We have a rental firm that hires flying kit to small film crews, and they want a long-range FPV quadcopter on 7 inch propellers. Figure on 400 a year. It flies outdoors on dry days, a couple of kilometres out and back, with at least 9 minutes of cruise. They want 15 N from each rotor at full throttle, and under 1 kg at take-off with everything on board. It has to drop into their cases ready to fly, propellers on: 450 x 450 x 120 mm inside.

They already own a lot of gear that it must work with. The packs are six-cell, 22.2 V, 1.5 Ah, 67 x 47 x 32 mm, about 250 g, with XT60 plugs. The action camera is 38 x 38 mm and 36 mm deep, 74 g, and crews need to get it in and out without tools. In fast cruise these things lean 30 to 40 degrees nose down, so its picture should be about level then. The pilot's own camera is the 19 mm kind with M2 threads in its sides, and pilots want to set it by hand anywhere from 10 to 35 degrees up. The ground stations use 868 to 915 MHz for control and 5.8 GHz for video, with SMA antennas.

Customers are rough. People grab it by a motor, so 50 N there mustn't leave anything bent, and neither should a flat drop from 0.2 m. When an arm does get wrecked, the firm wants to change it with hand tools and no soldering. They inspect every unit at check-in, so damage should show by eye instead of hiding inside a part. And whatever gets unplugged from the flight electronics during a repair shouldn't fit back into the wrong socket.

## Design

**What rough hire does to the numbers**

Full thrust is 15 N a rotor, 60 N in all. My take-off estimate is 800 g, but adding up the pieces with a metal frame and wiring comes nearer 880 g, so I use 0.88 kg for loads. Hover then needs 0.88 × 9.81 / 4 = 2.2 N a rotor. Thrust is the mild load. A 50 N grab at a motor and the 0.2 m drop, 0.88 × 9.81 × 0.2 = 1.7 J, size the frame.

**Where the rotors go**

The case allows rotor axes up to 450 − 178 = 272 mm apart, 192 mm from the centre. The plates can hold an arm out to 60 mm, so such an arm would stand free for 132 mm. I put the axes at 152 mm, which leaves 92 mm free and an arm about three times as stiff, since (132/92)³ = 3. Neighbouring discs still clear by 31 mm. With the propellers at any angle the craft covers 399 x 387 mm, so it needs no folding joints.

**Arms that come off**

A one-piece frame is lighter by its screws, but one bent corner scraps it. Four separate arms lie between a bottom plate and a clamp plate, each on two M3 screws. The arms are flat and turn over for the other hand, so the firm stocks one spare.

Each arm is 11 x 5 mm, with a section modulus of 46 mm³. Full thrust gives 15 × 92 / 46 = 30 MPa and lifts the motor 0.5 mm. The 50 N grab gives 100 MPa, against a yield of about 500 MPa.

**Metal that shows its damage**

Carbon laminate is the usual rival. At 1.6 against 2.8 g/cm³ it would take about 90 g off a frame of some 210 g. But it can delaminate inside and look sound. Aluminium 7075-T6 takes a visible bend or dent, and the mass limit should just have room for it. It also carries heat away from the video transmitter.

**The body between the plates**

The bottom plate is 2.5 mm, the clamp plate 3 mm and the top plate 2 mm. Six 20 mm standoffs hold the top plate. The two circuit boards stand on the bottom plate and go in through a 41 mm window in the clamp plate, so they come out without disturbing the arms.

The pack lies on top, on a rubber pad under two straps, and slides to set the balance. Underneath, its 32 mm would not fit the 15.5 mm below the plate, and it would take every landing.

**A soft nose for both cameras**

An action camera on top of the pack would start at 74 mm and, tilted 35 degrees, stand 52 mm higher. That makes 126 mm, too tall for the case. It goes ahead of the pack instead, in a TPU cradle fixed at 35 degrees. The cradle is 0.2 mm tighter than the camera, and a lip lies over its rear edge. With the pack off, a thumb rolls the lip back and the camera slides out.

The same piece runs down to a chin that holds the piloting camera between soft cheeks, also 0.2 mm tight. Friction is meant to hold any angle from 5 to 40 degrees. The front blades reach 89 mm from their axes and the cradle is hollowed to 93 mm, which leaves 4 mm.

**Landing on three points**

The craft stands on the chin and two TPU feet under the rear motors, so it doesn't rock. With the weight near the rotor centre, each rear foot takes about a fifth of a flat drop, 0.34 J. Arm and foot together give about 18 N/mm, so the force is √(2 × 340 × 18) = 110 N. At the foot's lever of 104 mm the arm sees 250 MPa. It pries the end of the clamp plate's tab up with about 510 N, which gives 210 MPa at the outer root screw.

The chin takes more. The bottom plate takes its blow on a fork, which is weakest at the front nose screws, 9 mm behind the middle of the chin. Prongs that reach 17 mm out from the centre line would have 7.8 mm³ there and take an estimated 415 N. At the sheet's guaranteed minimum of about 470 MPa they would yield at 470 × 7.8 / 9 = 407 N. So the prongs reach 18.5 mm out, which gives 10.9 mm³. A stiffer fork takes a harder blow, but this one is at most 10.9 / 7.8 = 1.4 times as stiff, so the blow is at most 415 × √1.4 = 491 N, and it yields at 470 × 10.9 / 9 = 569 N. A thicker plate would also do, but it weighs more and needs longer screws.

**Turning the propellers**

At full thrust a propeller needs an estimated 0.17 N m. A 2207 motor of 1300 KV gives 7.35 mN m an ampere, so its peak of 30 A covers 0.21 N m. Its continuous 0.11 N m supports 15 × 0.11 / 0.17 = 9.7 N, over four times hover. Full throttle is for bursts. The propellers sit straight on the bells, without gears.

**Power and leads**

One board with all four speed controllers would be compact, but one burnt channel would scrap it. Four separate controllers sit on foam above the arm roots, with their switches on top in the air of flight. They stay on the clamp plate when an arm comes out.

The power board measures current and makes 5 V and 9 V. A flat cable links it to the flight controller, which rides on silicone grommets. The looms for buzzer, camera, receiver and transmitter have two, three, four and five pins, so none fits another's socket.

The video antenna leans back 28 degrees and so stands within 12 degrees of upright in fast cruise. The control dipole lies across the cradle's rear edge.

**Making 400 a year**

Arms and plates are milled from flat plate. Every contour is a plain outline, and inside corners of 1.3 mm or more let a 2 mm cutter through. Dies would be hard to justify for 1,600 arms.

Nose, feet and antenna mount are moulded in TPU. Printing would suit the volume too, but moulding leaves no layers to open where the lip and tail skid fold. The nose pays for that with three slides in its mould and four holes drilled afterwards. Pads are die-cut. Motors, propellers, cameras, radios and fasteners are bought.

**Assembly and repair**

The boards' screws go in first, then arms and clamp plate, then the power board, and the speed controllers are soldered while it lies open. Motors, flight controller, standoffs, radios and the loaded nose follow. The top plate closes the bay, and the propellers and pack go on last.

To change an arm, undo its four motor screws, leave the motor on its wires, undo two root screws and slide the arm out. A new motor or speed controller does need soldering.

**Check against the brief**

- 15 N a rotor: to be tested; the motor's peak torque covers the estimate.
- Under 1 kg: not yet shown. As drawn it is 800 to 880 g. Each millimetre more on the arms adds 4 × 2 cm³ × 2.8 = 22 g, so 2 mm, say, would make it 924 g; to be weighed.
- Case: met, 399 x 387 x 107 mm as drawn, which leaves 13 mm of height for the taller chin and feet.
- 9 minutes: not yet shown. As drawn, cruise at an estimated 170 W uses 25.5 of 33.3 Wh. At 924 g it could take 170 × √(924/880)³ = 183 W, or 27.4 Wh, which cuts into the fifth that a pack should keep. Staying within 26.6 Wh allows about 906 g, so some 18 g must come off elsewhere, plus whatever the piloting camera's guard and the taller chin and feet add; then to be flown.
- Two kilometres out and back: 4 km in 9 minutes needs only 7.4 m/s; both radio links are to be tested.
- Their packs, cameras and bands: met. SMA: met for video, but not for control, whose dipole has a plain coaxial lead. The firm must say whether it needs a socket there, and which control and video systems its stations use.
- Action camera: met, 35 degrees up and no tools, but the pack must come off first.
- Piloting camera: range met, 5 to 40 degrees; its grip under vibration, and after the cheeks have crept, is to be tested.
- 50 N at a motor: met with the body held. The arm sees 100 MPa, the clamp plate's tab 88 and the bottom plate's 118.
- 0.2 m drop: met by the sums as drawn; the bottom plate's fork sees at most 491 × 9 / 10.9 = 405 MPa, against 470. It is to be tested with the thicker arms, which pass a harder blow to the clamp plate.
- Arm change without soldering: met.
- Visible damage: met for the frame, but not for motor bearings, boards and battery cells. Check-in must also turn each rotor by hand, power the craft up and read the cell voltages.
- Sockets: met.

Weak spots, all still open:

- An arm with about 55 g at its end rings near 120 Hz. Hover is about 7,600 rpm, 127 turns a second, so propellers need balancing and vibration needs testing. A chipped one could shake the craft down, so the arms should ring well above hover and cruise. At 5 mm they miss that and must be thicker, which costs mass. How thick has to be worked out together with the wiring: 2 mm more would give 120 × √1.4³ = 199 Hz at best, but it lifts the clamp plate almost level with the flight controller, and the speed controllers' 2 mm feed wires would have just 2 mm to pass between them.
- The front discs cross both sides of the piloting picture. The firm's pilots must be asked whether that suits them.
- The piloting camera sits 1.5 mm above the ground in a slot that is open below, so a stone can reach it. It needs a guard across the slot, and a taller chin and feet to make room.
- Full throttle draws about 110 A through a 60 A plug, for seconds only. The flight controller has to be set to cut back after 5 s to 42 A, the motors' continuous rating; whether that is soon enough has to be tested.
- There is no fuse, and the boards are open to rain. A short could start a fire, but a fuse that blew in flight would drop the craft, so such craft fly without one. Whether the firm will hire them out with that risk is a question it hasn't answered yet.
- The speed controllers must not run at their rating in still air. Their own heat limit, which throttles them back, has to be set to 100 °C, below the 125 °C that their sleeves stand.

Not yet in the model that follows, and needed before release: thicker arms, with the wiring led to suit, the piloting camera's guard with the taller chin and feet, and the saving in mass that these call for.

design.py (build123d, millimetres) builds the pieces and their assembly, and ends with product, the parts list, where each made piece names the folder of its shop programs. Its other words: bodies: what moves as one, the first standing still; joins: how the copies of a body hold; joints: a tree, each at 0 in the pose drawn; holds_by: the pair that keeps a setting, or hand, or load; stops: copies that meet at the end of a range; cables: drawn only; order: each copy with the way it comes from, and how far; show: about six seconds of the product at work; in_place: wound, tied or threaded where it sits; yearly: how many are made in a year; spec: the ratings, loads, sizes and flows of such a product; drives: what moves each axis; tools: tool points with their payload; balances: it walks, flies, swims or balances. Part 1 of 2:

FILE: design.py
"""Long-range FPV quadcopter, 7 inch. X forward, Y left, Z up; it stands on its chin and two rear feet."""

from math import cos, radians, sin, sqrt, tan

from build123d import *


# ---- Layout
MOTOR_R = 152  # centre to each rotor axis
ARM_ANGLE = 43.5  # from the centre line
BOTTOM_Z, PLATE_T, ARM_T, CLAMP_T, TOP_T, BAY = 15.5, 2.5, 5, 3, 2, 20
ARM_Z = BOTTOM_Z + PLATE_T
CLAMP_Z = ARM_Z + ARM_T
DECK_Z = CLAMP_Z + CLAMP_T
TOP_Z = ARM_Z + BAY
M3_CLEAR, M3_CLOSE, M2_CLEAR, PRESS_NUT_HOLE, M3_SINK = 3.3, 3.1, 2.4, 4.2, 6.72  # the countersink takes ISO 10642

# ---- Arms; r runs along an arm from the centre, v across it
ARM_W, ROOT_W = 11, 17
ROOT_R, ROOT_TAPER_R, TAB_R, WAIST_R = 31, 53, 60, 36.5
ARM_SCREW_R = (39, 52)
MOTOR_PCD, MOTOR_RELIEF = 16, 7  # four M3 on a 16 mm circle, the standard face of 22 and 23 mm motors
CORNER_R = 1.3  # smallest inside radius, for a 2 mm router bit
# Guard round the motor, from its axis: (r, v, corner radius); one of its two horns points along the centre line
GUARD = [(-16, -5.5, 8), (-8, -12.5, 3), (-4, -27, 1.5), (7.5, -19, 2), (19.5, 12.5, 2), (19.5, 18, 1.5), (9.5, 18.5, 2), (-7, 11.5, 8), (-15, 5.5, 8)]
GUARD_WINDOWS = [[(-4.8, -12), (-1.8, -22), (4.8, -17), (7, -10.8), (1.5, -12.8)], [(3.5, 12.8), (10, 15.8), (17.2, 15.2), (13.2, 4.8), (9.4, 9.6)]]

# ---- Plates
WAIST_Y = 27.5
STANDOFFS = [(28.5, 9), (-28.5, 9), (-68, 17)]  # each also mirrored
STANDOFF_D = 6
STACK_PITCH = 30.5  # the standard flight controller pattern
STACK_WINDOW = 41  # in the clamp plate, round the boards
BAY_X, BAY_Y, BRIDGE_W = (34.5, -38.5), 12.8, 6  # the window's bays: in front for the flat cable's loop, behind for the capacitor
LEAD_NOTCH = (17, 23.5)  # length, and how far to the left it reaches, for the battery pigtail
FORK_X, FORK_TIP_X, FORK_IN, FORK_OUT = 62, 76.5, 10.2, 18.5
NOSE_SCREWS = [(49.5, 13.5), (67, 13.5)]
TAIL_X, TAIL_NOTCH_X, TAIL_Y = -73, -69, 22
TOP_FRONT_X, TOP_Y, STRAP_NOTCH_Y = 32, 22, 19.7
STRAP_X, STRAP_W, STRAP_T = (-4.5, -39.6), 16, 1.2
PAD_T, PAD_X, PAD_W = 2, (-52, 10), 34

# ---- Board stack
BOARD, BOARD_T, BOARD_CORNER = 37, 1.6, 3
BOARD_HOLE, FEED_HOLE, BATTERY_HOLE, CAPACITOR_HOLE = 3.2, 1.75, 3, 0.85  # plated holes take 18 and 12 AWG wire, and the capacitor's legs
POWER_TAB = (16, 23)  # length, and how far to the left it reaches
NUT_H, LOCK_NUT_H, SPACER_H = 2.4, 4, 4
GROMMET_HOLE, GROMMET_D, GROMMET_BELOW, GROMMET_ABOVE, GROMMET_SQUEEZE = 4, 5.6, 2.3, 1.3, 0.2  # standard M3 stack grommet; its flanges as fitted
POWER_Z = ARM_Z + NUT_H
SPACER_Z = POWER_Z + BOARD_T
FLIGHT_Z = SPACER_Z + SPACER_H + GROMMET_BELOW
BATTERY_PADS = {"+": (-3.6, 19.8), "-": (3.6, 19.8)}  # on the power board
FEED_PAD = (8.6, 16.2)  # along and out: each edge of the power board has a plus and a minus pad
CAPACITOR_PADS = {"+": (-16.4, -2.1), "-": (-16.4, 2.1)}
RIBBON_X, RIBBON_LOOP = 17.5, 15  # mouths of the two sockets, and how far the 40 mm flat cable loops out of them
RECEIVER_PLUG, CAMERA_PLUG, VIDEO_PLUG, BUZZER_PLUG = (17.8, -4.6), (17.8, 4.6), (-17.8, -3.3), (-17.8, 6)  # JST SH with four, three, five and two pins
SIGNAL_PAD, SIGNAL_PITCH = (10.1, 17.2), 2.1  # along and out: on the flight controller, one pair at each corner

# ---- Speed controllers; x runs outward from the board's inner end
ESC_R, ESC_L, ESC_W = 28.5, 35, 18
FOAM_T, FOAM_R, SLEEVE_T, ESC_BELOW, ESC_ABOVE = 2, (32, 58.5), 0.3, 1.5, 1.8
SWITCH_X, SWITCH = (20.25, 27.5), (6, 5, 1)  # two rows of three transistors, the high and the low switches
SLEEVE_X = (6.5, 31)
ESC_Z = DECK_Z + FOAM_T + SLEEVE_T + ESC_BELOW
ESC_PADS = {"+": (2.4, -6.4), "signal": (1.6, -2.9), "signal ground": (1.6, -1.2), "-": (2.4, 2)}
PHASE_PAD_X, PHASE_PITCH, SOLDER_D, SOLDER_H = 33.1, 5.8, 2.7, 1.8
LAMP_AT, LAMP = (4.2, 6.4), (3.2, 2.8, 1.9)

# ---- Motors; z from the arm's top
BELL_D, MOTOR_H, SPOKES = 27, 17, 5
STATOR_D, STATOR_H, STATOR_Z, TEETH, POLES, AIR_GAP, MAGNET_T = 22, 7, 5.4, 12, 14, 0.15, 1.5
STATOR_TOP, MAGNET_D = STATOR_Z + STATOR_H, STATOR_D + 2 * AIR_GAP + 2 * MAGNET_T
TUBE_D, TUBE_TOP, COLLAR_TOP, BASE_T = 11, 12.9, 14, 3.3
BEARING, BEARING_Z = (4, 9, 4), (1.5, TUBE_TOP - 4)  # size 684: bore, outside, width
STUD_D, STUD_L = 5, 13  # M5 x 0.8 propeller shaft

# ---- Propellers; z from the middle of the hub
HUB_D, HUB_H, HUB_BORE, HUB_DRAFT = 13, 7, 5.1, 1.5  # the standard seat: 5 mm bore, 7 mm hub
TRAILING_EDGE, BLADE_CAMBER = 0.3, 0.05
# Radius, leading edge ahead of and above the axis, chord, blade angle, thickness; the root flares into the hub
BLADE = [(3.5, 5, 1.1, 10.2, 18, 5), (7.5, 5.8, 2.3, 12.2, 24, 4.3), (13, 7, 4.1, 15.4, 29, 3.2), (20, 8.3, 5.9, 18, 32, 2.3), (30, 9, 6.9, 18.5, 30, 1.8),
         (42, 9.1, 7, 17.3, 26, 1.45), (54, 8.6, 6.6, 15.2, 21, 1.2), (66, 7.2, 5.7, 12.4, 18, 1), (76, 5.7, 4.7, 9.5, 15, 0.8),
         (83, 4.4, 3.7, 7, 14, 0.65), (87, 2.7, 2.3, 4.8, 15, 0.55), (89, 0.4, 0.2, 2.6, 16, 0.45)]
TIP_ROOM = 4  # from a blade's tip to the cradle: it outlasts the play of the pieces and the arm's bending

# ---- Nose; the cradle's z is the action camera's line of sight, from its front face, and its x points down
CRADLE_TILT, CRADLE_X, CRADLE_Z = 35, 64, 61
CUBE, CUBE_DEPTH, CUBE_R, CUBE_EDGE, CUBE_LENS_D = 38, 36, 7, 1.5, 11.6
CRADLE, CRADLE_FRONT, CRADLE_BACK = 42.4, 4, 1.7
GRIP = 0.2  # the soft nose is this much tighter than what it holds: both cameras and the nuts
ROOM_W, ROOM_BACK = CUBE - GRIP, GRIP - CUBE_DEPTH
VIEW, VIEW_TAB = 33, (18, 11, 4)  # front window; the root, tip and depth of its four tabs
SIDE_WINDOW, SIDE_WINDOW_Z = (34.5, 33), -16.3
REAR_OPENING, TOP_BAR = (24, 43), (5, 4)  # width, and x of its sill; height and depth of the bar over it
LIP_W, LIP_REACH = 18, 2.8  # the lip over the camera's rear edge
SHIELD_DROP, SHIELD_W, SHIELD_T = 32.5, 29, 3
ARCH = [(81.5, 35, 8), (80.4, 27, 15), (77, 21.5, 0.5)]  # rear edge of each strut: x, z, radius
LEDGE_X, LEDGE_TOP, HEEL_X, HEEL_Y = 62.5, 21.5, (44, 54.5), 17.4
# Chin, level by level: z, rear x, half width, x of the front corners, x of the point
CHIN = [(0, 68, 17.4, 80.5, 84), (5, 53, 18, 84, 89.5), (13, 45, 18.8, 80.8, 85.5), (BOTTOM_Z, 44, 17.4, 80, 84)]
PIVOT_X, PIVOT_Z, PILOT_TILT, PILOT_W, PILOT_LENS_D = 75.5, 12, 25, 19, 11  # 19 mm micro camera, M2 sides
PILOT_RANGE, PILOT_FACE, LUG_Y = (5, 40), 2.2, 6.4  # degrees up, from the lens on its sill to the case's face on two lugs
PILOT_THREAD, PIVOT_SEAT_Y, WASHER_T = 4, 14, 0.3
SLOT_Y, SLOT_X, LENS_SILL = (PILOT_W - GRIP) / 2, 83.4, 7.4  # the slot between the cheeks: half width, front end, and the sill under the lens
GATE_FLAT = 60.4  # a small flat under the chin, in the cradle's x
SPARE_HOLE = (69, 7)
NOSE_SCREW_SEAT, NOSE_HOLE_L, WELL_D, TRAP_Z, NUT_FLATS = 12.8, 13, 6.2, ARM_Z + 1.6, 5.5
DIPOLE_AT, DIPOLE_L, DIPOLE_D, DIPOLE_HUB = (-25.6, -33), 138, 4.4, (5.2, 12, 6)  # x and z in the cradle
TIE_Y, TIE_W, TIE_T = 13, 4, 0.5
SADDLE_T, SADDLE_W = 1.2, 3.6
BUFFER_X, BUFFER_Z, BUFFER_Y = 16.5, (53.5, 61.5), (1.5, LIP_W / 2)  # the flat that stops a sliding pack

# ---- Tail
SOCKET_X, SOCKET_Z, ANTENNA_LEAN = -74.5, 32.5, 28
SMA_D, SMA_HOLE, SMA_FLATS, SHELF_T = 6.35, 6.5, 8, 2.5  # SMA bulkhead socket, 1/4-36
MOUNT_W, SKID_W = 14, 7.5
MOUNT_WALL, MOUNT_BORE, MOUNT_WEB_T = 1.9, STANDOFF_D - GRIP, 4.5
SKID = [(-80, 28.5, 1), (-90, 26, 20), (-105, 15.5, 30), (-126, 1.5, 2), (-112, 1.5, 10), (-99, 5.5, 25), (-87, 14, 12), (-78, ARM_Z + 2, 1)]
FOOT_T, FOOT_PAD_D = 2.5, 23
FOOT_SQUEEZE = 0.5  # the heads of the rear motor screws sink this far into the soft pad at 0.5 N m, and their tips stay clear of the windings
FOOT_CORE = (9.4, 3.6, 6)  # place, diameter and depth of the hole that cores the leg's root
# Leg, level by level: z, middle, length along the arm, width, corner radius; its root wraps the outer screws
FOOT_LEG = [(0, 6.7, 14, 15, 5), (-3.5, 7.2, 13, 15, 5), (-8, 10.2, 8, 8.5, 1), (-ARM_Z, 12.5, 6.5, 6, 1)]

# ---- Battery and the small units
BATTERY, BATTERY_X = (67, 47, 32), -21
BATTERY_Z = TOP_Z + TOP_T + PAD_T
BATTERY_TOP = BATTERY_Z + BATTERY[2]
LEAD_D, LEAD_Z = 4, BATTERY_TOP + 5
BUCKLE_Y, BUCKLE_BARS, BUCKLE_BAR_D = -26.5, (51, 59.5), 2.8
PLUG_AT, PLUG = (-17.5, 31, 58), (15.6, 8, 16)  # XT60
TRANSMITTER, TRANSMITTER_X, TRANSMITTER_PITCH = (18, 26, 7), -56, 20  # two M2 threads, 20 mm apart
RECEIVER, RECEIVER_AT = (18, 11, 4.6), (51.5, -2.5)  # with its 0.8 mm mounting tape
CAPACITOR, CAPACITOR_X = (10, 16.5), -21  # x of the end with the legs
BUZZER, BUZZER_AT = (9, 5.5), (-40, 15)

ON_FLOOR = (Align.CENTER, Align.CENTER, Align.MIN)
HANGING = (Align.CENTER, Align.CENTER, Align.MAX)
# Rotors: heading of the arm, angle of the blades, sense seen from above (1 anticlockwise)
ROTORS = {"front right": (-ARM_ANGLE, 57, -1), "front left": (ARM_ANGLE, -55, 1),
          "rear left": (180 - ARM_ANGLE, 46, -1), "rear right": (180 + ARM_ANGLE, -44, 1)}
HEADINGS = [heading for heading, _, _ in ROTORS.values()]
CRADLE_AT = Pos(CRADLE_X, 0, CRADLE_Z) * Rot(0, 90 - CRADLE_TILT, 0)
SOCKET_AT = Pos(SOCKET_X, 0, SOCKET_Z) * Rot(0, -ANTENNA_LEAN, 0)
PILOT_AT = Pos(PIVOT_X, 0, PIVOT_Z) * Rot(0, 90 - PILOT_TILT, 0)


def on_arm(heading, r, v=0):
    """x and y of the point r along an arm and v to its left."""
    c, s = cos(radians(heading)), sin(radians(heading))
    return r * c - v * s, r * s + v * c


def both_sides(points):
    return [(x, side * y) for x, y in points for side in (-1, 1)]


def symmetric(half):
    """A closed outline from its left half, given from nose to tail."""
    return half + [(x, -y, r) for x, y, r in reversed(half)]


def rounded(corners):
    """A face through corners (x, y, radius)."""
    with BuildSketch(mode=Mode.PRIVATE) as outline:
        with BuildLine():
            FilletPolyline([c[:2] for c in corners], radius=[c[2] for c in corners], close=True)
        make_face()
    face = outline.face()
    return face if face.normal_at().Z > 0 else -face


def window(points):
    return rounded([(x, y, CORNER_R) for x, y in points])


ARM_SCREWS = [on_arm(heading, r) for heading in HEADINGS for r in ARM_SCREW_R]
STACK_HOLES = both_sides([(STACK_PITCH / 2, STACK_PITCH / 2), (-STACK_PITCH / 2, STACK_PITCH / 2)])
SUNK_STANDOFFS, OPEN_STANDOFFS = both_sides(STANDOFFS[1:2]), both_sides(STANDOFFS[::2])
MOTOR_HOLES = [on_arm(45 + 90 * k, MOTOR_PCD / 2) for k in range(4)]
LUG = [(PIVOT_X + x, PIVOT_Z + z) for x, z in (on_arm(PILOT_RANGE[1], ahead, -below) for ahead, below in
                                               ((PILOT_FACE + 2, 5), (PILOT_FACE, 4.5), (PILOT_FACE, 10.5), (PILOT_FACE + 1.8, 10.5)))]
TRANSMITTER_SCREWS = both_sides([(TRANSMITTER_X, TRANSMITTER_PITCH / 2)])


# Full thrust bends an arm by 0.5 mm at 30 MPa; with its motor it rings at 120 Hz

def make_arm():
    """From the motor's axis; the same piece is turned over for the other hand."""
    root = [(ROOT_R, ROOT_W / 2, 3), (ROOT_TAPER_R, ROOT_W / 2, 4), (TAB_R, ARM_W / 2, 6)]
    with BuildPart() as arm:
        with BuildSketch():
            add(rounded([(r - MOTOR_R, -v, k) for r, v, k in root] + GUARD + [(r - MOTOR_R, v, k) for r, v, k in reversed(root)]))
            for points in GUARD_WINDOWS:
                add(window(points), mode=Mode.SUBTRACT)
            Circle(MOTOR_RELIEF / 2, mode=Mode.SUBTRACT)
            with Locations(*MOTOR_HOLES):
                Circle(M3_CLEAR / 2, mode=Mode.SUBTRACT)
            with Locations(*[(r - MOTOR_R, 0) for r in ARM_SCREW_R]):  # close on the screws, which set the arm's heading
                Circle(M3_CLOSE / 2, mode=Mode.SUBTRACT)
        extrude(amount=ARM_T)
    return arm.part


def clamp_sides(flare_r):
    """The left side that both lower plates share: front tab, waist and rear tab."""
    tab = [(flare_r, -ROOT_W / 2, 3.5), (ROOT_TAPER_R, -ROOT_W / 2, 4), (TAB_R, -ARM_W / 2, 1), (TAB_R, ARM_W / 2, 1),
           (ROOT_TAPER_R, ROOT_W / 2, 4), (WAIST_R, ROOT_W / 2, 4)]
    front = [(*on_arm(ARM_ANGLE, r, v), k) for r, v, k in tab] + [(7, WAIST_Y, 30)]
    return front + [(-x, y, k) for x, y, k in reversed(front)]


def make_bottom_plate():
    fork = [(FORK_X, FORK_IN, 2), (FORK_TIP_X, FORK_IN, 1), (FORK_TIP_X, FORK_OUT - 3, 1), (FORK_TIP_X - 5, FORK_OUT, 3), (52, FORK_OUT + 1, 12)]
    tail = [(-50, 18, 8), (-59, 18, 6), (-66, TAIL_Y, 3), (TAIL_X, TAIL_Y - 1, 3), (TAIL_X, 14, 3), (TAIL_NOTCH_X, 9, 3)]
    with BuildPart() as plate:
        with BuildSketch():
            add(rounded(symmetric(fork + clamp_sides(46) + tail)))
            with PolarLocations(0, 4):  # vents under the boards
                add(window([(4, 0), (18, -9.5), (18, 9.5)]), mode=Mode.SUBTRACT)
            with Locations(*ARM_SCREWS, *STACK_HOLES, *both_sides(STANDOFFS + NOSE_SCREWS)):
                Circle(M3_CLEAR / 2, mode=Mode.SUBTRACT)
            with Locations(*TRANSMITTER_SCREWS):
                Circle(M2_CLEAR / 2, mode=Mode.SUBTRACT)
        extrude(amount=PLATE_T)
    return plate.part


def make_clamp_plate():
    half, (front, rear) = STACK_WINDOW / 2, BAY_X
    notch_x, notch_y = LEAD_NOTCH[0] / 2, LEAD_NOTCH[1]
    front_bay, rear_bay = [(front, BAY_Y, 2), (half, BAY_Y, 2), (half, half, 4)], [(-half, half, 4), (-half, BAY_Y, 2), (rear, BAY_Y, 2)]
    notch = [(notch_x + 2, half, 2), (notch_x - 1, notch_y, 2), (1 - notch_x, notch_y, 2), (-notch_x - 2, half, 2)]
    with BuildPart() as plate:
        with BuildSketch():
            add(rounded(symmetric([(front + BRIDGE_W, 18, 6)] + clamp_sides(48)[:-1] + [(rear - BRIDGE_W + 2, 24, 3.5), (rear - BRIDGE_W, 20, 4)])))
            add(rounded(front_bay + notch + rear_bay + [(x, -y, r) for x, y, r in reversed(front_bay + rear_bay)]), mode=Mode.SUBTRACT)
            with Locations(*ARM_SCREWS):
                Circle(PRESS_NUT_HOLE / 2, mode=Mode.SUBTRACT)
        extrude(amount=CLAMP_T)
    return plate.part


def make_top_plate():
    side = [(TOP_FRONT_X - 5, 2.6, 1.5), (TOP_FRONT_X, 2.6, 1), (TOP_FRONT_X, TOP_Y - 4, 3), (TOP_FRONT_X - 4, TOP_Y, 3)]  # the front notch passes the dipole's lead
    for x in STRAP_X:
        reach = STRAP_W / 2 + 1
        side += [(x + reach + 3, TOP_Y, 2), (x + reach, STRAP_NOTCH_Y, 2), (x - reach, STRAP_NOTCH_Y, 2), (x - reach - 3, TOP_Y, 2)]
    side += [(TAIL_X, TAIL_Y, 5), (TAIL_X, 10, 2), (TAIL_NOTCH_X + 1, 6, 2)]
    with BuildPart() as plate:
        with BuildSketch():
            add(rounded(symmetric(side)))
            for x in (9, -12, -48):  # lightening windows
                for way in (-1, 1):
                    add(window([(x - 9, way * 13), (x + 9, way * 13), (x, way * 1.5)]), mode=Mode.SUBTRACT)
            with Locations(*both_sides(STANDOFFS)):
                Circle(M3_CLEAR / 2, mode=Mode.SUBTRACT)
        extrude(amount=TOP_T)
        with Locations(*[(x, y, TOP_T) for x, y in SUNK_STANDOFFS]):  # flush under the battery
            CounterSinkHole(M3_CLEAR / 2, M3_SINK / 2, counter_sink_angle=90)
    return plate.part


def make_battery_pad():
    with BuildPart() as pad:
        with BuildSketch():
            with Locations((sum(PAD_X) / 2, 0)):
                RectangleRounded(PAD_X[1] - PAD_X[0], PAD_W, 4)
            with Locations(*SUNK_STANDOFFS):  # ways to the two screws under it
                Circle(3.6, mode=Mode.SUBTRACT)
        extrude(amount=PAD_T)
    return pad.part


def make_controller_pad():
    """Foam tape, from the speed controller's inner end; the press nuts lie in its holes."""
    with BuildPart() as pad:
        with BuildSketch():
            with Locations((sum(FOAM_R) / 2 - ESC_R, 0)):
                RectangleRounded(FOAM_R[1] - FOAM_R[0], ROOT_W - 3, 3)
            with Locations(*[(r - ESC_R, 0) for r in ARM_SCREW_R]):
                Circle(3.4, mode=Mode.SUBTRACT)
        extrude(amount=FOAM_T)
    return pad.part



def level(plane):
    """A plane of the craft, in the cradle's coordinates."""
    return Plane(CRADLE_AT.inverse() * plane.location)


def side_plane(y):
    """Sketch in x and z; its normal points to the right."""
    return Plane.XZ.offset(-y)


def in_craft(x, z):
    """x and z in the craft of a point of the cradle."""
    spot = (CRADLE_AT * Pos(x, 0, z)).position
    return spot.X, spot.Z


def in_cradle(x, z):
    """x and z in the cradle of a point of the craft."""
    spot = (CRADLE_AT.inverse() * Pos(x, 0, z)).position
    return spot.X, spot.Z


def nose_moulding():
    """The action camera slides in at the top and out again by hand, with the pack off and the lip and its dipole rolled back."""
    half, back = CRADLE / 2, -CUBE_DEPTH - CRADLE_BACK
    bar_under, bar_back = TOP_BAR[0] - half, ROOM_BACK - TOP_BAR[1]
    saddle, (heel_rear, heel_front) = DIPOLE_AT[0] + DIPOLE_D / 2, HEEL_X
    with BuildPart() as nose:
        # Cradle, narrowing toward its face
        with BuildSketch(Plane.XY.offset(back)):
            Rectangle(CRADLE, CRADLE)
        extrude(amount=CRADLE_FRONT - back)
        chamfer(nose.edges().filter_by(Axis.Z).group_by(Axis.X)[-1], 2.4)
        chamfer(nose.edges().filter_by(Axis.Z).group_by(Axis.X)[0], 1)
        with BuildSketch(Plane.YZ):
            for side in (-1, 1):
                Polygon((side * (half + 1), -1.5), (side * (half + 1), CRADLE_FRONT + 1), (side * (VIEW / 2 - 0.5), CRADLE_FRONT + 1), align=None)
        extrude(amount=CRADLE, both=True, mode=Mode.SUBTRACT)
        with BuildSketch(Plane.XZ):
            Polygon((-half - 1, -4), (-half + 2, CRADLE_FRONT + 1), (-half - 1, CRADLE_FRONT + 1), align=None)
        extrude(amount=CRADLE, both=True, mode=Mode.SUBTRACT)

        # Shield under the window
        with BuildSketch(Plane.XY.offset(CRADLE_FRONT)):
            Polygon((half - 1, -VIEW / 2 + 0.5), (SHIELD_DROP, -SHIELD_W / 2), (SHIELD_DROP, SHIELD_W / 2), (half - 1, VIEW / 2 - 0.5), align=None)
        extrude(amount=-SHIELD_T)

        # Chin
        for z, rear, wide, corner, point in CHIN:
            with BuildSketch(level(Plane.XY.offset(z))):
                Polygon((rear, -wide), (corner - 6, -wide), (corner, 1.8 - wide), (point, 0), (corner, wide - 1.8), (corner - 6, wide), (rear, wide), align=None)
        loft(ruled=True)
        split(bisect_by=Plane.YZ.offset(GATE_FLAT), keep=Keep.BOTTOM)

        # Arched struts from the shield down to the chin; heels and ledges lie on the fork, which slides in under them
        tip = FORK_TIP_X + 0.4
        strut = [(*in_craft(SHIELD_DROP, CRADLE_FRONT), 0.5), (*in_craft(half - 1, CRADLE_FRONT - 1), 0.5), (*in_craft(half - 1, -9), 0.2), (*in_craft(half + 1, -9), 0.2),
                 (*in_craft(half + 1, -1), 3), *ARCH, (tip, BOTTOM_Z - 1, 0.2), (CHIN[-1][3] + 0.2, BOTTOM_Z - 1, 0.2)]
        heel = [in_craft(half - 1, back + 0.5), (heel_rear, ARM_Z + 3), (heel_rear, ARM_Z + 0.8), (heel_rear + 1.5, ARM_Z), (heel_front, ARM_Z), (heel_front, 25), in_craft(half - 1, -22)]
        ledge = [(LEDGE_X, LEDGE_TOP), (LEDGE_X, ARM_Z + 0.6), (LEDGE_X + 0.8, ARM_Z), (tip, ARM_Z), (tip, BOTTOM_Z), (tip + 1.6, BOTTOM_Z), (tip + 1.6, LEDGE_TOP)]
        for side in (-1, 1):
            with BuildSketch(level(side_plane(side * SLOT_Y))):
                add(rounded(strut))
            extrude(amount=side * (SLOT_Y - SHIELD_W / 2))
            with BuildSketch(level(side_plane(side * SLOT_Y))):
                Polygon(*heel, align=None)
                Polygon(*ledge, align=None)
            extrude(amount=side * (SLOT_Y - HEEL_Y))

        # Room for the action camera, open at the top
        with BuildSketch():
            add(rounded([(CUBE / 2, -ROOM_W / 2, CUBE_R), (CUBE / 2, ROOM_W / 2, CUBE_R), (-CRADLE, ROOM_W / 2, 1), (-CRADLE, -ROOM_W / 2, 1)]))
        extrude(amount=ROOM_BACK, mode=Mode.SUBTRACT)
        with BuildSketch():
            RectangleRounded(VIEW, VIEW, 1)
            with PolarLocations(VIEW / 2, 4):
                Polygon((0.5, -VIEW_TAB[0] / 2), (0.5, VIEW_TAB[0] / 2), (-VIEW_TAB[2], VIEW_TAB[1] / 2), (-VIEW_TAB[2], -VIEW_TAB[1] / 2), align=None, mode=Mode.SUBTRACT)
        extrude(amount=CRADLE_FRONT + 1, mode=Mode.SUBTRACT)
        with BuildSketch(Plane.XZ):  # side windows; the camera's card and charging door lies in the left one
            with Locations((0, SIDE_WINDOW_Z)):
                RectangleRounded(*SIDE_WINDOW, 2.5)
        extrude(amount=CRADLE, both=True, mode=Mode.SUBTRACT)
        with BuildSketch(Plane.XZ):  # rear opening, through which a driver reaches the top plate's front screws
            sill = [in_cradle(REAR_OPENING[1], z) for z in (LEDGE_TOP, TOP_Z)]
            Polygon((bar_under, ROOM_BACK + 1), (bar_under, back - 1), *sill, align=None)
        extrude(amount=REAR_OPENING[0] / 2, both=True, mode=Mode.SUBTRACT)

        # On the rear top bar: the lip that presses the camera down, the dipole's saddle, and the two flats of the pack's buffer
        with Locations((-half, 0, ROOM_BACK)):
            Box(TOP_BAR[0], CUBE, TOP_BAR[1], align=(Align.MIN, Align.CENTER, Align.MAX))
        with BuildSketch(Plane.XZ):
            lip = GRIP - CUBE / 2
            Polygon((lip, bar_back), (lip, ROOM_BACK + LIP_REACH), (saddle + SADDLE_T, DIPOLE_AT[1] + SADDLE_W / 2), (saddle, DIPOLE_AT[1] + SADDLE_W / 2), (saddle, bar_back), align=None)
        extrude(amount=LIP_W / 2, both=True)
        with Locations((saddle + SADDLE_T / 2, 0, DIPOLE_AT[1])):
            Box(SADDLE_T, 2 * TIE_Y + TIE_W + 2, SADDLE_W)
        for side in (-1, 1):
            with BuildSketch(Plane.XZ.offset(side * BUFFER_Y[0])):
                hub_back = DIPOLE_AT[1] - DIPOLE_HUB[2] / 2
                Polygon(*[in_cradle(BUFFER_X, z) for z in BUFFER_Z], (saddle - DIPOLE_D, hub_back), (bar_under, hub_back), (bar_under, bar_back), align=None)
            extrude(amount=side * (BUFFER_Y[1] - BUFFER_Y[0]), dir=(0, -1, 0))

        # Hollows where the front blades' tips pass
        with BuildSketch(level(Plane.XY.offset(TOP_Z))):
            with Locations(*[on_arm(heading, MOTOR_R) for heading in HEADINGS[:2]]):
                Circle(BLADE[-1][0] + TIP_ROOM)
        extrude(amount=BAY, mode=Mode.SUBTRACT)

        # Slot between the cheeks for the piloting camera; behind it, it rises clear of the receiver and the leads
        with BuildSketch(level(Plane.XZ)):
            rise = heel_front - 3
            Polygon((REAR_OPENING[1] - 1, -1), (SLOT_X, -1), (SLOT_X, LENS_SILL), (91, 10), (91, 20), (rise, 20), (rise, 32), (REAR_OPENING[1] - 1, 32), align=None)
        extrude(amount=SLOT_Y, both=True, mode=Mode.SUBTRACT)
        with BuildSketch(level(Plane.YZ.offset(SLOT_X))):
            with Locations((0, PIVOT_Z + 2)):
                Circle(PILOT_LENS_D / 2 + 1.3)
        extrude(amount=12, mode=Mode.SUBTRACT)
        for side in (-1, 1):
            with BuildSketch(level(side_plane(side * LUG_Y))):
                Polygon(*LUG, align=None)
            extrude(amount=side * (LUG_Y - SLOT_Y))
        with BuildSketch(level(Plane.XZ)):
            with Locations((PIVOT_X, PIVOT_Z)):
                Circle(M2_CLEAR / 2)
        extrude(amount=CRADLE, both=True, mode=Mode.SUBTRACT)
        for side in (-1, 1):
            with BuildSketch(level(side_plane(side * (PIVOT_SEAT_Y + 3)))):
                with Locations((PIVOT_X, PIVOT_Z)):
                    Circle(2.75)
                with Locations(SPARE_HOLE):
                    Circle(2.15)
            extrude(amount=3, both=True, mode=Mode.SUBTRACT)

        # Screws from below, in wells that ramp out to the rear and core the cheeks; each nut is pushed from the side into a slot that grips its flats
        add(screw_wells(NOSE_SCREW_SEAT + 1), mode=Mode.SUBTRACT)
        with BuildSketch(level(Plane.XY.offset(TRAP_Z))):
            with Locations(*[(x, 0) for x, _ in NOSE_SCREWS]):
                Rectangle(NUT_FLATS - GRIP, CRADLE)
                Rectangle(NUT_FLATS, 2 * NOSE_SCREWS[0][1] - NUT_FLATS / cos(radians(30)), mode=Mode.SUBTRACT)
        extrude(amount=LOCK_NUT_H + GRIP, mode=Mode.SUBTRACT)
    return nose.part


def screw_wells(depth):
    """Down to this depth under their seats."""
    low, ramp = NOSE_SCREW_SEAT - depth, depth / tan(radians(CRADLE_TILT))
    with BuildPart(mode=Mode.PRIVATE) as wells:
        with BuildSketch(level(Plane.XZ)):
            for x, _ in NOSE_SCREWS:
                rear, front = x - WELL_D / 2, x + WELL_D / 2
                Polygon((rear - ramp, low), (front, low), (front, NOSE_SCREW_SEAT), (rear, NOSE_SCREW_SEAT), align=None)
        extrude(amount=NOSE_SCREWS[0][1] + WELL_D / 2, both=True)
    return wells.part


def make_nose():
    with BuildPart() as nose:
        add(nose_moulding())
        with BuildSketch(level(Plane.XY.offset(NOSE_SCREW_SEAT))):
            with Locations(*both_sides(NOSE_SCREWS)):
                Circle(M3_CLEAR / 2)
        extrude(amount=NOSE_HOLE_L, mode=Mode.SUBTRACT)
    return nose.part


def make_antenna_mount():
    """From the craft's origin: sleeves that grip the rear standoffs, the web between them, the socket's shelf and the tail skid."""
    x, y = STANDOFFS[2]
    shelf = Plane(SOCKET_AT)
    with BuildPart() as mount:
        with BuildSketch(Plane.XY.offset(ARM_Z)):
            with Locations((x, 0)):
                Rectangle(MOUNT_WEB_T, 2 * y)
            with Locations((x, -y), (x, y)):
                Circle(MOUNT_BORE / 2 + MOUNT_WALL)
                Circle(MOUNT_BORE / 2, mode=Mode.SUBTRACT)
        extrude(amount=BAY)
        with BuildSketch(shelf):  # room for the socket's nut
            Rectangle(30, MOUNT_W)
        extrude(amount=10, mode=Mode.SUBTRACT)
        with BuildSketch(Plane.XZ):
            front, rear = ((SOCKET_AT * Pos(along, 0, 0)).position for along in (7, -8))
            Polygon((front.X, front.Z), (rear.X, rear.Z), (rear.X, ARM_Z), (front.X, ARM_Z), align=None)
        extrude(amount=MOUNT_W / 2, both=True)
        with BuildSketch(Plane.XZ):
            add(rounded(SKID))
        extrude(amount=SKID_W / 2, both=True)
        add(socket_pocket(), mode=Mode.SUBTRACT)
        with BuildSketch(shelf):
            Circle(SMA_HOLE / 2)
        extrude(amount=-SHELF_T, mode=Mode.SUBTRACT)
    return mount.part


def socket_pocket():
    """Under the shelf, open below and toward the transmitter; its sides keep the socket from turning."""
    rear, front = ((SOCKET_AT * Pos(along, 0, -SHELF_T)).position for along in (-0.6 * SMA_FLATS, 0.6 * SMA_FLATS))
    with BuildPart(mode=Mode.PRIVATE) as pocket:
        with BuildSketch(Plane.XZ):
            Polygon((rear.X, ARM_Z), (front.X + (front.Z - ARM_Z) * tan(radians(ANTENNA_LEAN)), ARM_Z), (front.X, front.Z), (rear.X, rear.Z), align=None)
        extrude(amount=SMA_FLATS / 2, both=True)
    return pocket.part


def make_foot():
    """From the motor's axis on the arm's underside; the leg rakes outward."""
    with BuildPart() as foot:
        with BuildSketch():
            Circle(FOOT_PAD_D / 2)
        extrude(amount=-FOOT_T)
        for z, r, along, across, corner in FOOT_LEG:
            with BuildSketch(Plane.XY.offset(z)):
                with Locations((r, 0)):
                    RectangleRounded(along, across, corner)
        loft(ruled=True)
        with BuildSketch():
            Circle(MOTOR_RELIEF / 2)
            with Locations(*MOTOR_HOLES):
                Circle(M3_CLEAR / 2)
        extrude(amount=-ARM_Z, mode=Mode.SUBTRACT)
        with BuildSketch(Plane.XY.offset(-FOOT_T)):
            with Locations(*MOTOR_HOLES):
                Circle(WELL_D / 2)
        extrude(amount=-ARM_Z, mode=Mode.SUBTRACT)
        with Locations((FOOT_CORE[0], 0, 0)):
            Cylinder(FOOT_CORE[1] / 2, FOOT_CORE[2], align=HANGING, mode=Mode.SUBTRACT)
    return foot.part


# ======== Bought: the propellers

def aerofoil(station):
    """Points (y, z) from the trailing edge over the back, round the nose and along the face."""
    _, lead_y, lead_z, chord, angle, thick = station
    stations = [(1 - cos(radians(a))) / 2 for a in (12, 28, 48, 70, 95, 120, 148, 180)]
    points = []
    for s, side in [(s, 1) for s in reversed(stations)] + [(0, 0)] + [(s, -1) for s in stations]:
        half = 1.3 * sqrt(s) * (1 - s) * (thick - TRAILING_EDGE / 3) + s * TRAILING_EDGE / 2
        y, z = on_arm(angle, -s * chord, 4 * s * (1 - s) * BLADE_CAMBER * chord + side * half)
        points.append((lead_y + y, lead_z + z))
    return points


def blade():
    with BuildPart() as lofted:
        for station in BLADE:
            points = aerofoil(station)
            with BuildSketch(Plane.YZ.offset(station[0])):
                with BuildLine():
                    add(Edge.make_spline([Vector(point) for point in points], parameters=list(range(len(points)))))
                    Line(points[-1], points[0])
                make_face()
        loft()
    return lofted.solid()


def make_propeller_ccw():
    half = HUB_H / 2
    draft = half * tan(radians(HUB_DRAFT))
    with BuildPart() as propeller:
        with BuildSketch(Plane.XZ):
            Polygon((0, -half), (HUB_D / 2 - draft, -half), (HUB_D / 2, 0), (HUB_D / 2 - draft, half), (0, half), align=None)
        revolve(axis=Axis.Z)
        with PolarLocations(0, 2):
            add(blade())
        Hole(HUB_BORE / 2)
    return propeller.part


def make_propeller_cw():
    with BuildPart() as propeller:
        add(make_propeller_ccw())
        mirror(about=Plane.XZ, mode=Mode.REPLACE)
    return propeller.part


# ======== Circuit boards

def corner_pads(heading, pad):
    """The pads on the clockwise and the anticlockwise side of a board's corner that faces this arm."""
    along, out = pad
    quarter = heading % 360 // 90 * 90
    return on_arm(quarter, out, along), on_arm(quarter, along, out)


def throttle_pads(heading):
    along, out = SIGNAL_PAD
    return [corner_pads(heading, (along + side * SIGNAL_PITCH / 2, out))[0] for side in (-1, 1)]


def make_speed_controller():
    with BuildPart() as board:
        with BuildSketch():
            with Locations((ESC_L / 2, 0)):
                RectangleRounded(ESC_L, ESC_W, 1)
            with Locations(ESC_PADS["+"], ESC_PADS["-"], *[(PHASE_PAD_X, k * PHASE_PITCH) for k in (-1, 0, 1)]):
                Circle(FEED_HOLE / 2, mode=Mode.SUBTRACT)
        extrude(amount=BOARD_T)
    return board.part


def make_power_board():
    half, tab_x, tab_y = BOARD / 2, POWER_TAB[0] / 2, POWER_TAB[1]
    with BuildPart() as board:
        with BuildSketch():
            add(rounded([(half, -half, BOARD_CORNER), (half, half, BOARD_CORNER), (tab_x, half, 1), (tab_x, tab_y, 1), (-tab_x, tab_y, 1),
                         (-tab_x, half, 1), (-half, half, BOARD_CORNER), (-half, -half, BOARD_CORNER)]))
            feeds = [pad for heading in HEADINGS for pad in corner_pads(heading, FEED_PAD)]
            for hole, places in ((BOARD_HOLE, STACK_HOLES), (FEED_HOLE, feeds), (BATTERY_HOLE, BATTERY_PADS.values()), (CAPACITOR_HOLE, CAPACITOR_PADS.values())):
                with Locations(*places):
                    Circle(hole / 2, mode=Mode.SUBTRACT)
        extrude(amount=BOARD_T)
    return board.part


def make_flight_controller():
    with BuildPart() as board:
        with BuildSketch():
            RectangleRounded(BOARD, BOARD, BOARD_CORNER)
            with Locations(*STACK_HOLES):
                Circle(GROMMET_HOLE / 2, mode=Mode.SUBTRACT)
        extrude(amount=BOARD_T)
    return board.part


# ======== Bought: the motor, part by part

def ring(outside, inside, z0, z1):
    with BuildPart() as part:
        with BuildSketch(Plane.XY.offset(z0)):
            Circle(outside / 2)
            Circle(inside / 2, mode=Mode.SUBTRACT)
        extrude(amount=z1 - z0)
    return part.part


def make_motor_base():
    seat, rim = BEARING[1] / 2, BELL_D / 2
    low, high = BEARING_Z[0] + BEARING[2], BEARING_Z[1]
    with BuildPart() as base:
        with BuildSketch(Plane.XZ):
            Polygon((seat, 0), (rim - 1.2, 0), (rim, 1), (rim, 3), (rim - 3, 3), (rim - 3.5, BASE_T), (TUBE_D / 2 + 0.6, BASE_T), (TUBE_D / 2 + 0.6, STATOR_Z),
                    (TUBE_D / 2, STATOR_Z), (TUBE_D / 2, TUBE_TOP), (seat, TUBE_TOP), (seat, high), (seat - 0.7, high), (seat - 0.7, low), (seat, low), align=None)
        revolve(axis=Axis.Z)
        with BuildSketch():
            with PolarLocations(9.2, 4):
                RectangleRounded(4.6, 5.6, 1.5)
            with Locations(*MOTOR_HOLES):
                Circle(1.5)
        extrude(amount=BASE_T, mode=Mode.SUBTRACT)
        with Locations((-rim, 0, 0)):  # way out for the phase wires
            Box(8, 5.6, 2.6, align=ON_FLOOR, mode=Mode.SUBTRACT)
    return base.part


def make_motor_stator():
    with BuildPart() as stator:
        with BuildSketch(Plane.XY.offset(STATOR_Z)):
            Circle(STATOR_D / 2)
            Circle(STATOR_D / 2 - 0.8, mode=Mode.SUBTRACT)
            with PolarLocations(STATOR_D / 2, TEETH, 180 / TEETH):
                Rectangle(3, 1.3, mode=Mode.SUBTRACT)
            with PolarLocations(8.4, TEETH):
                Rectangle(4.4, 1.6)
            Circle(6.6)
            Circle(TUBE_D / 2, mode=Mode.SUBTRACT)
        extrude(amount=STATOR_H)
    return stator.part


def make_motor_winding():
    """Twelve coils, and the jumpers that link them."""
    with BuildPart() as coil:
        with BuildSketch(Plane.YZ.offset(6.8)):
            with Locations((0, STATOR_Z + STATOR_H / 2)):
                RectangleRounded(3.4, STATOR_H + 2.6, 1.5)
                Rectangle(1.6, STATOR_H, mode=Mode.SUBTRACT)
        extrude(amount=3.2)
    with BuildPart() as winding:
        with PolarLocations(0, TEETH):
            add(coil.part)
        add(ring(18, 16, STATOR_Z - 1.6, STATOR_Z - 0.9))
    return winding.part


def make_motor_magnets():
    """Fourteen arcs in their bed of adhesive."""
    with BuildPart() as magnets:
        with BuildSketch(Plane.XY.offset(STATOR_Z - 0.5)):
            Circle(MAGNET_D / 2)
            Circle(STATOR_D / 2 + AIR_GAP, mode=Mode.SUBTRACT)
            with PolarLocations(MAGNET_D / 2 - 1.3, POLES):
                Rectangle(2, 0.9, mode=Mode.SUBTRACT)
        extrude(amount=STATOR_H + 0.5)
    return magnets.part


def make_motor_flux_ring():
    return ring(BELL_D, MAGNET_D, BASE_T + 0.1, STATOR_TOP)


def make_motor_bell():
    rim, low, opening = BELL_D / 2, STATOR_TOP, BELL_D / 2 - 1.3
    with BuildPart() as bell:
        with BuildSketch(Plane.XZ):
            Polygon((STUD_D / 2, COLLAR_TOP), (4.2, COLLAR_TOP), (6, 15.1), (10.2, 14.2), (opening, low + 0.4), (opening, low), (rim, low),
                    (rim, low + 0.8), (rim - 0.7, low + 1.4), (10.2, 15.5), (5, MOTOR_H - 0.5), (5, MOTOR_H), (STUD_D / 2, MOTOR_H), align=None)
        revolve(axis=Axis.Z)
        with BuildSketch(Plane.XY.offset(low)):
            Circle(opening)
            Circle(5.6, mode=Mode.SUBTRACT)
            with PolarLocations(9, SPOKES):
                Rectangle(10, 3, mode=Mode.SUBTRACT)
        extrude(amount=MOTOR_H, mode=Mode.SUBTRACT)
    return bell.part


def make_motor_shaft():
    """Its collar stands on the upper inner ring, and the nut clamps propeller and bell against it."""
    with BuildPart() as shaft:
        with BuildSketch(Plane.XZ):
            top = MOTOR_H + STUD_L
            Polygon((1, BEARING_Z[0]), (2, BEARING_Z[0]), (2, TUBE_TOP), (2.7, TUBE_TOP), (3.7, COLLAR_TOP - 0.5), (3.7, COLLAR_TOP), (STUD_D / 2, COLLAR_TOP),
                    (STUD_D / 2, top - 0.4), (STUD_D / 2 - 0.4, top), (1, top), align=None)
        revolve(axis=Axis.Z)
    return shaft.part


def make_motor_shaft_screw():
    """With its captive washer, which bears on the lower inner ring."""
    with BuildPart() as screw:
        with BuildSketch(Plane.XZ):
            z = BEARING_Z[0]
            Polygon((0, z - 1.8), (2, z - 1.8), (2, z - 0.4), (2.7, z - 0.4), (2.7, z), (1, z), (1, z + 4), (0, z + 4), align=None)
        revolve(axis=Axis.Z)
    return screw.part


def make_motor_bearing_outer():
    return ring(BEARING[1], 5.7, 0, BEARING[2])


def make_motor_bearing_inner():
    return ring(5.6, BEARING[0], 0, BEARING[2])


# ======== Bought: fasteners

def button_screw(length):
    """ISO 7380 M3."""
    with BuildPart() as screw:
        with BuildSketch(Plane.XZ):
            with BuildLine():
                Polyline((1.3, 1.65), (0, 1.65), (0, -length), (1.15, -length), (1.5, 0.35 - length), (1.5, 0), (2.85, 0), (2.85, 0.3))
                RadiusArc((2.85, 0.3), (1.3, 1.65), -3)
            make_face()
        revolve(axis=Axis.Z)
        with BuildSketch(Plane.XY.offset(1.65)):
            RegularPolygon(1, 6, major_radius=False)
        extrude(amount=-1.1, mode=Mode.SUBTRACT)
    return screw.part


def make_sunk_screw():
    """ISO 10642 M3 x 8."""
    with BuildPart() as screw:
        with BuildSketch(Plane.XZ):
            Polygon((0, -8), (1.15, -8), (1.5, -7.65), (1.5, 1.5 - M3_SINK / 2), (M3_SINK / 2, 0), (0, 0), align=None)
        revolve(axis=Axis.Z)
        with BuildSketch():
            RegularPolygon(1, 6, major_radius=False)
        extrude(amount=-1.1, mode=Mode.SUBTRACT)
    return screw.part


def make_cap_screw():
    """ISO 4762 M2 x 8."""
    with BuildPart() as screw:
        Cylinder(1.9, 2, align=ON_FLOOR)
        Cylinder(1, 8, align=HANGING)
        with BuildSketch(Plane.XY.offset(2)):
            RegularPolygon(0.75, 6, major_radius=False)
        extrude(amount=-1.1, mode=Mode.SUBTRACT)
    return screw.part


def hexagon_nut(flats, height, bore, collar=0, flange=(0, 0)):
    with BuildPart() as nut:
        with BuildSketch():
            RegularPolygon(flats / 2, 6, major_radius=False)
        extrude(amount=height)
        if collar:
            Cylinder(flats * 0.47, height + collar, align=ON_FLOOR)
            fillet(nut.edges().group_by(Axis.Z)[-1], collar / 2)
        if flange[0]:
            Cylinder(flange[0] / 2, flange[1], align=ON_FLOOR)
        Hole(bore / 2)
    return nut.part


def make_press_nut():
    with BuildPart() as nut:
        Cylinder(2.8, 1.5, align=ON_FLOOR)
        Cylinder(PRESS_NUT_HOLE / 2, 1.5, align=HANGING)  # its knurl is 4.7 across and cuts its own grooves
        Hole(1.5)
    return nut.part


def make_standoff():
    with BuildPart() as standoff:
        Cylinder(STANDOFF_D / 2, BAY, align=ON_FLOOR)
        chamfer(standoff.edges().filter_by(GeomType.CIRCLE), 0.2)
        Hole(1.5)
    return standoff.part


def make_grommet():
    """From the board's underside. It lines the hole, so the board touches only silicone; its ends are drawn into the spacer and the nut that squeeze it."""
    low, high, r = -GROMMET_BELOW - GROMMET_SQUEEZE, BOARD_T + GROMMET_ABOVE + GROMMET_SQUEEZE, GROMMET_D / 2
    with BuildPart() as grommet:
        with BuildSketch(Plane.XZ):
            Polygon((1.5, low), (r - 0.5, low), (r, low + 1), (r, 0), (GROMMET_HOLE / 2, 0), (GROMMET_HOLE / 2, BOARD_T), (r, BOARD_T), (r - 0.6, high), (1.5, high), align=None)
        revolve(axis=Axis.Z)
    return grommet.part


# ======== Bought: cameras, radio, supply

def make_action_camera():
    with BuildPart() as camera:
        with BuildSketch():
            RectangleRounded(CUBE, CUBE, CUBE_R)
        extrude(amount=-CUBE_DEPTH)
        chamfer(camera.edges().group_by(Axis.Z)[-1], 0.6)
        fillet(camera.edges().group_by(Axis.Z)[0], CUBE_EDGE)
        with BuildSketch(Plane.XY.offset(-3.2)):  # seam behind the bezel
            Rectangle(CUBE + 2, CUBE + 2)
            RectangleRounded(CUBE - 1, CUBE - 1, CUBE_R - 0.5, mode=Mode.SUBTRACT)
        extrude(amount=-0.6, mode=Mode.SUBTRACT)
        with BuildSketch(Plane.XY.offset(-3.8)):  # seams along the sides
            with GridLocations(19, CUBE, 2, 2):
                Rectangle(0.4, 0.6)
        extrude(amount=3.8 + CUBE_EDGE + 0.5 - CUBE_DEPTH, mode=Mode.SUBTRACT)
        with BuildSketch():
            RectangleRounded(CUBE - 3, CUBE - 3, CUBE_R - 1.5)
        extrude(amount=-1, mode=Mode.SUBTRACT)
        Cylinder(CUBE_LENS_D / 2 + 1, 1.6, align=HANGING, mode=Mode.SUBTRACT)
        with BuildSketch(Plane.YZ.offset(-CUBE / 2)):  # shutter button
            with Locations((0, -15)):
                Circle(6)
                Circle(5.2, mode=Mode.SUBTRACT)
        extrude(amount=0.5, mode=Mode.SUBTRACT)
    return camera.part


def make_action_camera_cover():
    with BuildPart() as cover:
        with BuildSketch(Plane.XY.offset(-1)):
            RectangleRounded(CUBE - 3, CUBE - 3, CUBE_R - 1.5)
            Circle(CUBE_LENS_D / 2, mode=Mode.SUBTRACT)
        extrude(amount=0.8)
        add(ring(26.6, 25.6, -0.5, 0), mode=Mode.SUBTRACT)
    return cover.part


def make_action_camera_lens():
    """Its rim lies under the cover."""
    r = CUBE_LENS_D / 2
    with BuildPart() as lens:
        with BuildSketch(Plane.XZ):
            with BuildLine():
                Polyline((0, 0.4), (0, -1.6), (r + 1, -1.6), (r + 1, -1), (r, -1), (r, -0.5))
                TangentArc((0, 0.4), (r, -0.5), tangent=(1, 0))
            make_face()
        revolve(axis=Axis.Z)
    return lens.part


def make_pilot_camera():
    """From its pivot, looking along z."""
    with BuildPart() as camera:
        with BuildSketch(Plane.XY.offset(-4.5)):
            RectangleRounded(PILOT_W, PILOT_W, 2)
        extrude(amount=4.5 + PILOT_FACE)
        chamfer(camera.edges().group_by(Axis.Z)[-1], 0.8)
        with Locations((0, 0, -4.5)):
            Box(15, 16, 2.5, align=HANGING)
        Cylinder(PILOT_LENS_D / 2 + 0.3, 5, align=ON_FLOOR)
        with Locations(Plane.XZ.offset(PILOT_W / 2), Plane.XZ.offset(-PILOT_W / 2)):
            Cylinder(1, 2 * PILOT_THREAD, mode=Mode.SUBTRACT)
    return camera.part


def make_pilot_lens():
    with BuildPart() as lens:
        with BuildSketch(Plane.XZ):
            r = PILOT_LENS_D / 2
            Polygon((0, 5), (4, 5), (4, 6.5), (r, 7.3), (r, 10.4), (r - 0.6, 11), (2.6, 11), (2.2, 10.5), (0, 10.9), align=None)
        revolve(axis=Axis.Z)
    return lens.part


def make_dipole():
    """900 MHz T antenna, along y."""
    with BuildPart() as dipole:
        with BuildSketch():
            r, end = DIPOLE_D / 2, DIPOLE_L / 2
            half = [(r, 17), (1.7, 18), (1.7, 23), (0.9, 24), (0.9, end - 11), (1.4, end - 10), (1.4, end - 0.5), (0.9, end), (0, end)]
            Polygon(*[(x, -y) for x, y in reversed(half)], *half, align=None)
        revolve(axis=Axis.Y)
        with BuildSketch(Plane.XZ):
            with Locations(((DIPOLE_D - DIPOLE_HUB[0]) / 2, 0)):
                RectangleRounded(DIPOLE_HUB[0], DIPOLE_HUB[2], 1.5)
        extrude(amount=DIPOLE_HUB[1] / 2, both=True)
    return dipole.part


def make_dipole_tie():
    """A band of heat-shrink tube round the dipole and the prong of its saddle; from the dipole's axis."""
    r, half = DIPOLE_D / 2, SADDLE_W / 2
    with BuildPart() as tie:
        with BuildSketch(Plane.XZ):
            for grow, mode in ((TIE_T, Mode.ADD), (0, Mode.SUBTRACT)):
                under = r + SADDLE_T + grow
                add(rounded([(-r - grow, -r - grow, r - 0.1 + grow), (0.8, -r - grow, 2), (under, -half - grow, 0.05 + grow),
                             (under, half + grow, 0.05 + grow), (0.8, r + grow, 2), (-r - grow, r + grow, r - 0.1 + grow)]), mode=mode)
        extrude(amount=TIE_W / 2, both=True)
    return tie.part


def make_transmitter():
    """A finned aluminium case whose flat base is screwed down on the bottom plate, its heat sink."""
    length, width, height = TRANSMITTER
    with BuildPart() as case:
        add(module(TRANSMITTER))
        with Locations((0, 0, height)):
            with GridLocations(0, 2.6, 1, 6):
                Box(length, 1.4, 2, align=HANGING, mode=Mode.SUBTRACT)
        with GridLocations(0, TRANSMITTER_PITCH, 1, 2):
            Cylinder(1, height, align=ON_FLOOR, mode=Mode.SUBTRACT)
    return case.part

def make_antenna_socket():
    """From the shelf's top."""
    with BuildPart() as socket:
        with BuildSketch(Plane.XY.offset(-SHELF_T)):
            RegularPolygon(SMA_FLATS / 2, 6, major_radius=False)
        extrude(amount=-2)
        with Locations((0, 0, -SHELF_T)):
            Cylinder(SMA_D / 2, SHELF_T + 10, align=ON_FLOOR)
            Cylinder(1.8, 5, align=HANGING)
    return socket.part


def make_antenna_plug():
    with BuildPart() as plug:
        with BuildSketch(Plane.XY.offset(7.5)):
            RegularPolygon(4, 6, major_radius=False)
        extrude(amount=6.5)
        with Locations((0, 0, 5.5)):
            Cylinder(3.9, 10, align=ON_FLOOR)
            Cylinder(SMA_D / 2, 4.5, align=ON_FLOOR, mode=Mode.SUBTRACT)
    return plug.part


def make_video_antenna():
    head_z, head_h, lobe, dish = 61.5, 17, 14.5, 2.5
    with BuildPart() as antenna:
        with BuildSketch(Plane.XY.offset(head_z)):
            corners = [on_arm(42 + 90 * k, r, v) + (edge,) for k in range(4) for r, v, edge in ((lobe, -2.6, 2.3), (lobe, 2.6, 2.3), (3.4, 3.4, 6))]
            add(rounded(corners))
        extrude(amount=head_h)
        with BuildSketch(Plane.XZ):  # the lobes stand higher than the middle
            low, high = head_z, head_z + head_h
            with BuildLine():
                side = FilletPolyline((0, low + dish), (4.5, low + dish), (lobe - 1.5, low + 0.2), (lobe + 2, low + 4),
                                      (lobe + 2, high - 4), (lobe - 1.5, high - 0.2), (4.5, high - dish), (0, high - dish), radius=2)
                Line(side @ 0, side @ 1)
            make_face()
        revolve(axis=Axis.Z, mode=Mode.INTERSECT)
        with BuildSketch(Plane.XZ):
            Polygon((0, 15.5), (3.3, 15.5), (3.3, 28), (2.6, 29), (2.5, 34), (1.9, 35), (1.9, head_z - 5), (4, head_z + dish + 0.5), (0, head_z + dish + 0.5), align=None)
        revolve(axis=Axis.Z)
    return antenna.part


def make_battery_cells():
    length, width, height = BATTERY
    with BuildPart() as cells:
        with Locations((0, 0, height / 2)):
            Box(length - 2, width - 2, height - 2)
        fillet(cells.edges(), 2.5)
    return cells.part


def make_battery_wrap():
    """Shrink film, open at the front, with a boot at the rear where the leads leave."""
    length, width, height = BATTERY
    with BuildPart() as wrap:
        Box(length, width, height, align=ON_FLOOR)
        fillet(wrap.edges().filter_by(Axis.X), 2.5)
        chamfer(wrap.faces().sort_by(Axis.X)[-1].edges(), 1.6)
        fillet(wrap.faces().sort_by(Axis.X)[0].edges(), 2)
        with Locations((-5 - length / 2, -3.5, height - 14)):
            add(module((15, 12, 16), 3))
        add(make_battery_cells(), mode=Mode.SUBTRACT)
        with BuildSketch(Plane.YZ.offset(length / 2)):
            with Locations((0, height / 2)):
                RectangleRounded(width - 10, height - 10, 5)
        extrude(amount=-2, mode=Mode.SUBTRACT)
    return wrap.part


def strap(over_leads):
    """Hook-and-loop strap round the pack and the top plate, from its middle on the floor. Both ends loop round the buckle's bars."""
    y, top = BATTERY[1] / 2, BATTERY_TOP
    path = [(-STRAP_NOTCH_Y, TOP_Z, 0.05), (STRAP_NOTCH_Y, TOP_Z, 0.05), (y, BATTERY_Z + 1, 2.5), (y, top, 2.5)]
    path += [(4, LEAD_Z + 2.6, 6), (-8, LEAD_Z + 2.6, 6)] if over_leads else []
    path += [(-y, top, 2.5), (-y, BATTERY_Z + 1, 2.5)]
    inside = rounded(path)
    with BuildPart() as band:
        with BuildSketch(Plane.YZ):
            add(inside)
            offset(amount=2.5 * STRAP_T)
            with Locations((-5, BUCKLE_BARS[1] + 25)):  # the end that is folded back on the hooks
                Rectangle(2 * y + 8, 50, mode=Mode.INTERSECT)
            add(Face(inside.outer_wire().offset_2d(STRAP_T)))
            with Locations(*[(BUCKLE_Y, z) for z in BUCKLE_BARS]):
                Circle(BUCKLE_BAR_D / 2 + STRAP_T)
                Circle(BUCKLE_BAR_D / 2, mode=Mode.SUBTRACT)
            add(inside, mode=Mode.SUBTRACT)
        extrude(amount=STRAP_W / 2, both=True)
    return band.part


def make_buckle():
    low, high = BUCKLE_BARS
    with BuildPart() as buckle:
        with BuildSketch(Plane.YZ):
            with Locations(*[(BUCKLE_Y, z) for z in BUCKLE_BARS]):
                Circle(BUCKLE_BAR_D / 2)
        extrude(amount=STRAP_W / 2 + 1, both=True)
        for side in (-1, 1):
            with BuildSketch(Plane.YZ.offset(side * (STRAP_W / 2 + 1.4))):
                with Locations((BUCKLE_Y, (low + high) / 2 - 1)):
                    SlotOverall(high - low + 8, 4, rotation=90)
            extrude(amount=1.2, both=True)
    return buckle.part


def xt60_outline(shrink=0):
    x, y = PLUG[0] / 2 - shrink, PLUG[1] / 2 - shrink
    return rounded([(-x, -y, 0.5), (x - 2.5, -y, 0.5), (x, -1.5, 0.5), (x, 1.5, 0.5), (x - 2.5, y, 0.5), (-x, y, 0.5)])


def make_battery_plug():
    """XT60 with sockets, from the face where the halves meet; a cap covers its solder cups."""
    with BuildPart() as plug:
        extrude(xt60_outline(), amount=PLUG[2] - 1.5)
        extrude(xt60_outline(0.9), amount=-7)
        with BuildSketch(Plane.XY.offset(PLUG[2] - 4)):
            RectangleRounded(PLUG[0] + 1, PLUG[1] + 0.4, 1.5)
        extrude(amount=4)
    return plug.part


def make_craft_plug():
    with BuildPart() as plug:
        extrude(xt60_outline(), amount=-12)
        extrude(xt60_outline(0.9), amount=-7, mode=Mode.SUBTRACT)
    return plug.part


def make_controller_sleeve():
    """Clear heat-shrink tube, drawn tight over the board's edges and down on the switches, whose heat it passes to the air."""
    y, step = ESC_W / 2, SWITCH_X[0] - SWITCH[0] / 2
    with BuildPart() as sleeve:
        for grow, mode in ((SLEEVE_T, Mode.ADD), (0, Mode.SUBTRACT)):
            for x, above in ((SLEEVE_X[0], ESC_ABOVE), (step - 1, ESC_ABOVE), (step + 0.5, SWITCH[2]), (SLEEVE_X[1], SWITCH[2])):
                with BuildSketch(Plane.YZ.offset(x)):
                    side = [(y - 0.4 + grow, -ESC_BELOW - grow), (y + grow, 0), (y + grow, BOARD_T), (y - 0.4 + grow, BOARD_T + above + grow)]
                    Polygon(*side, *[(-v, z) for v, z in reversed(side)], align=None)
            loft(ruled=True, mode=mode)
    return sleeve.part


def module(size, edge=0.8):
    with BuildPart() as block:
        Box(*size, align=ON_FLOOR)
        fillet(block.edges().filter_by(Axis.Z) + block.edges().group_by(Axis.Z)[-1], edge)
    return block.part


def can(diameter, height):
    with BuildPart() as body:
        Cylinder(diameter / 2, height, align=ON_FLOOR)
        fillet(body.edges().filter_by(GeomType.CIRCLE), 0.6)
    return body.part
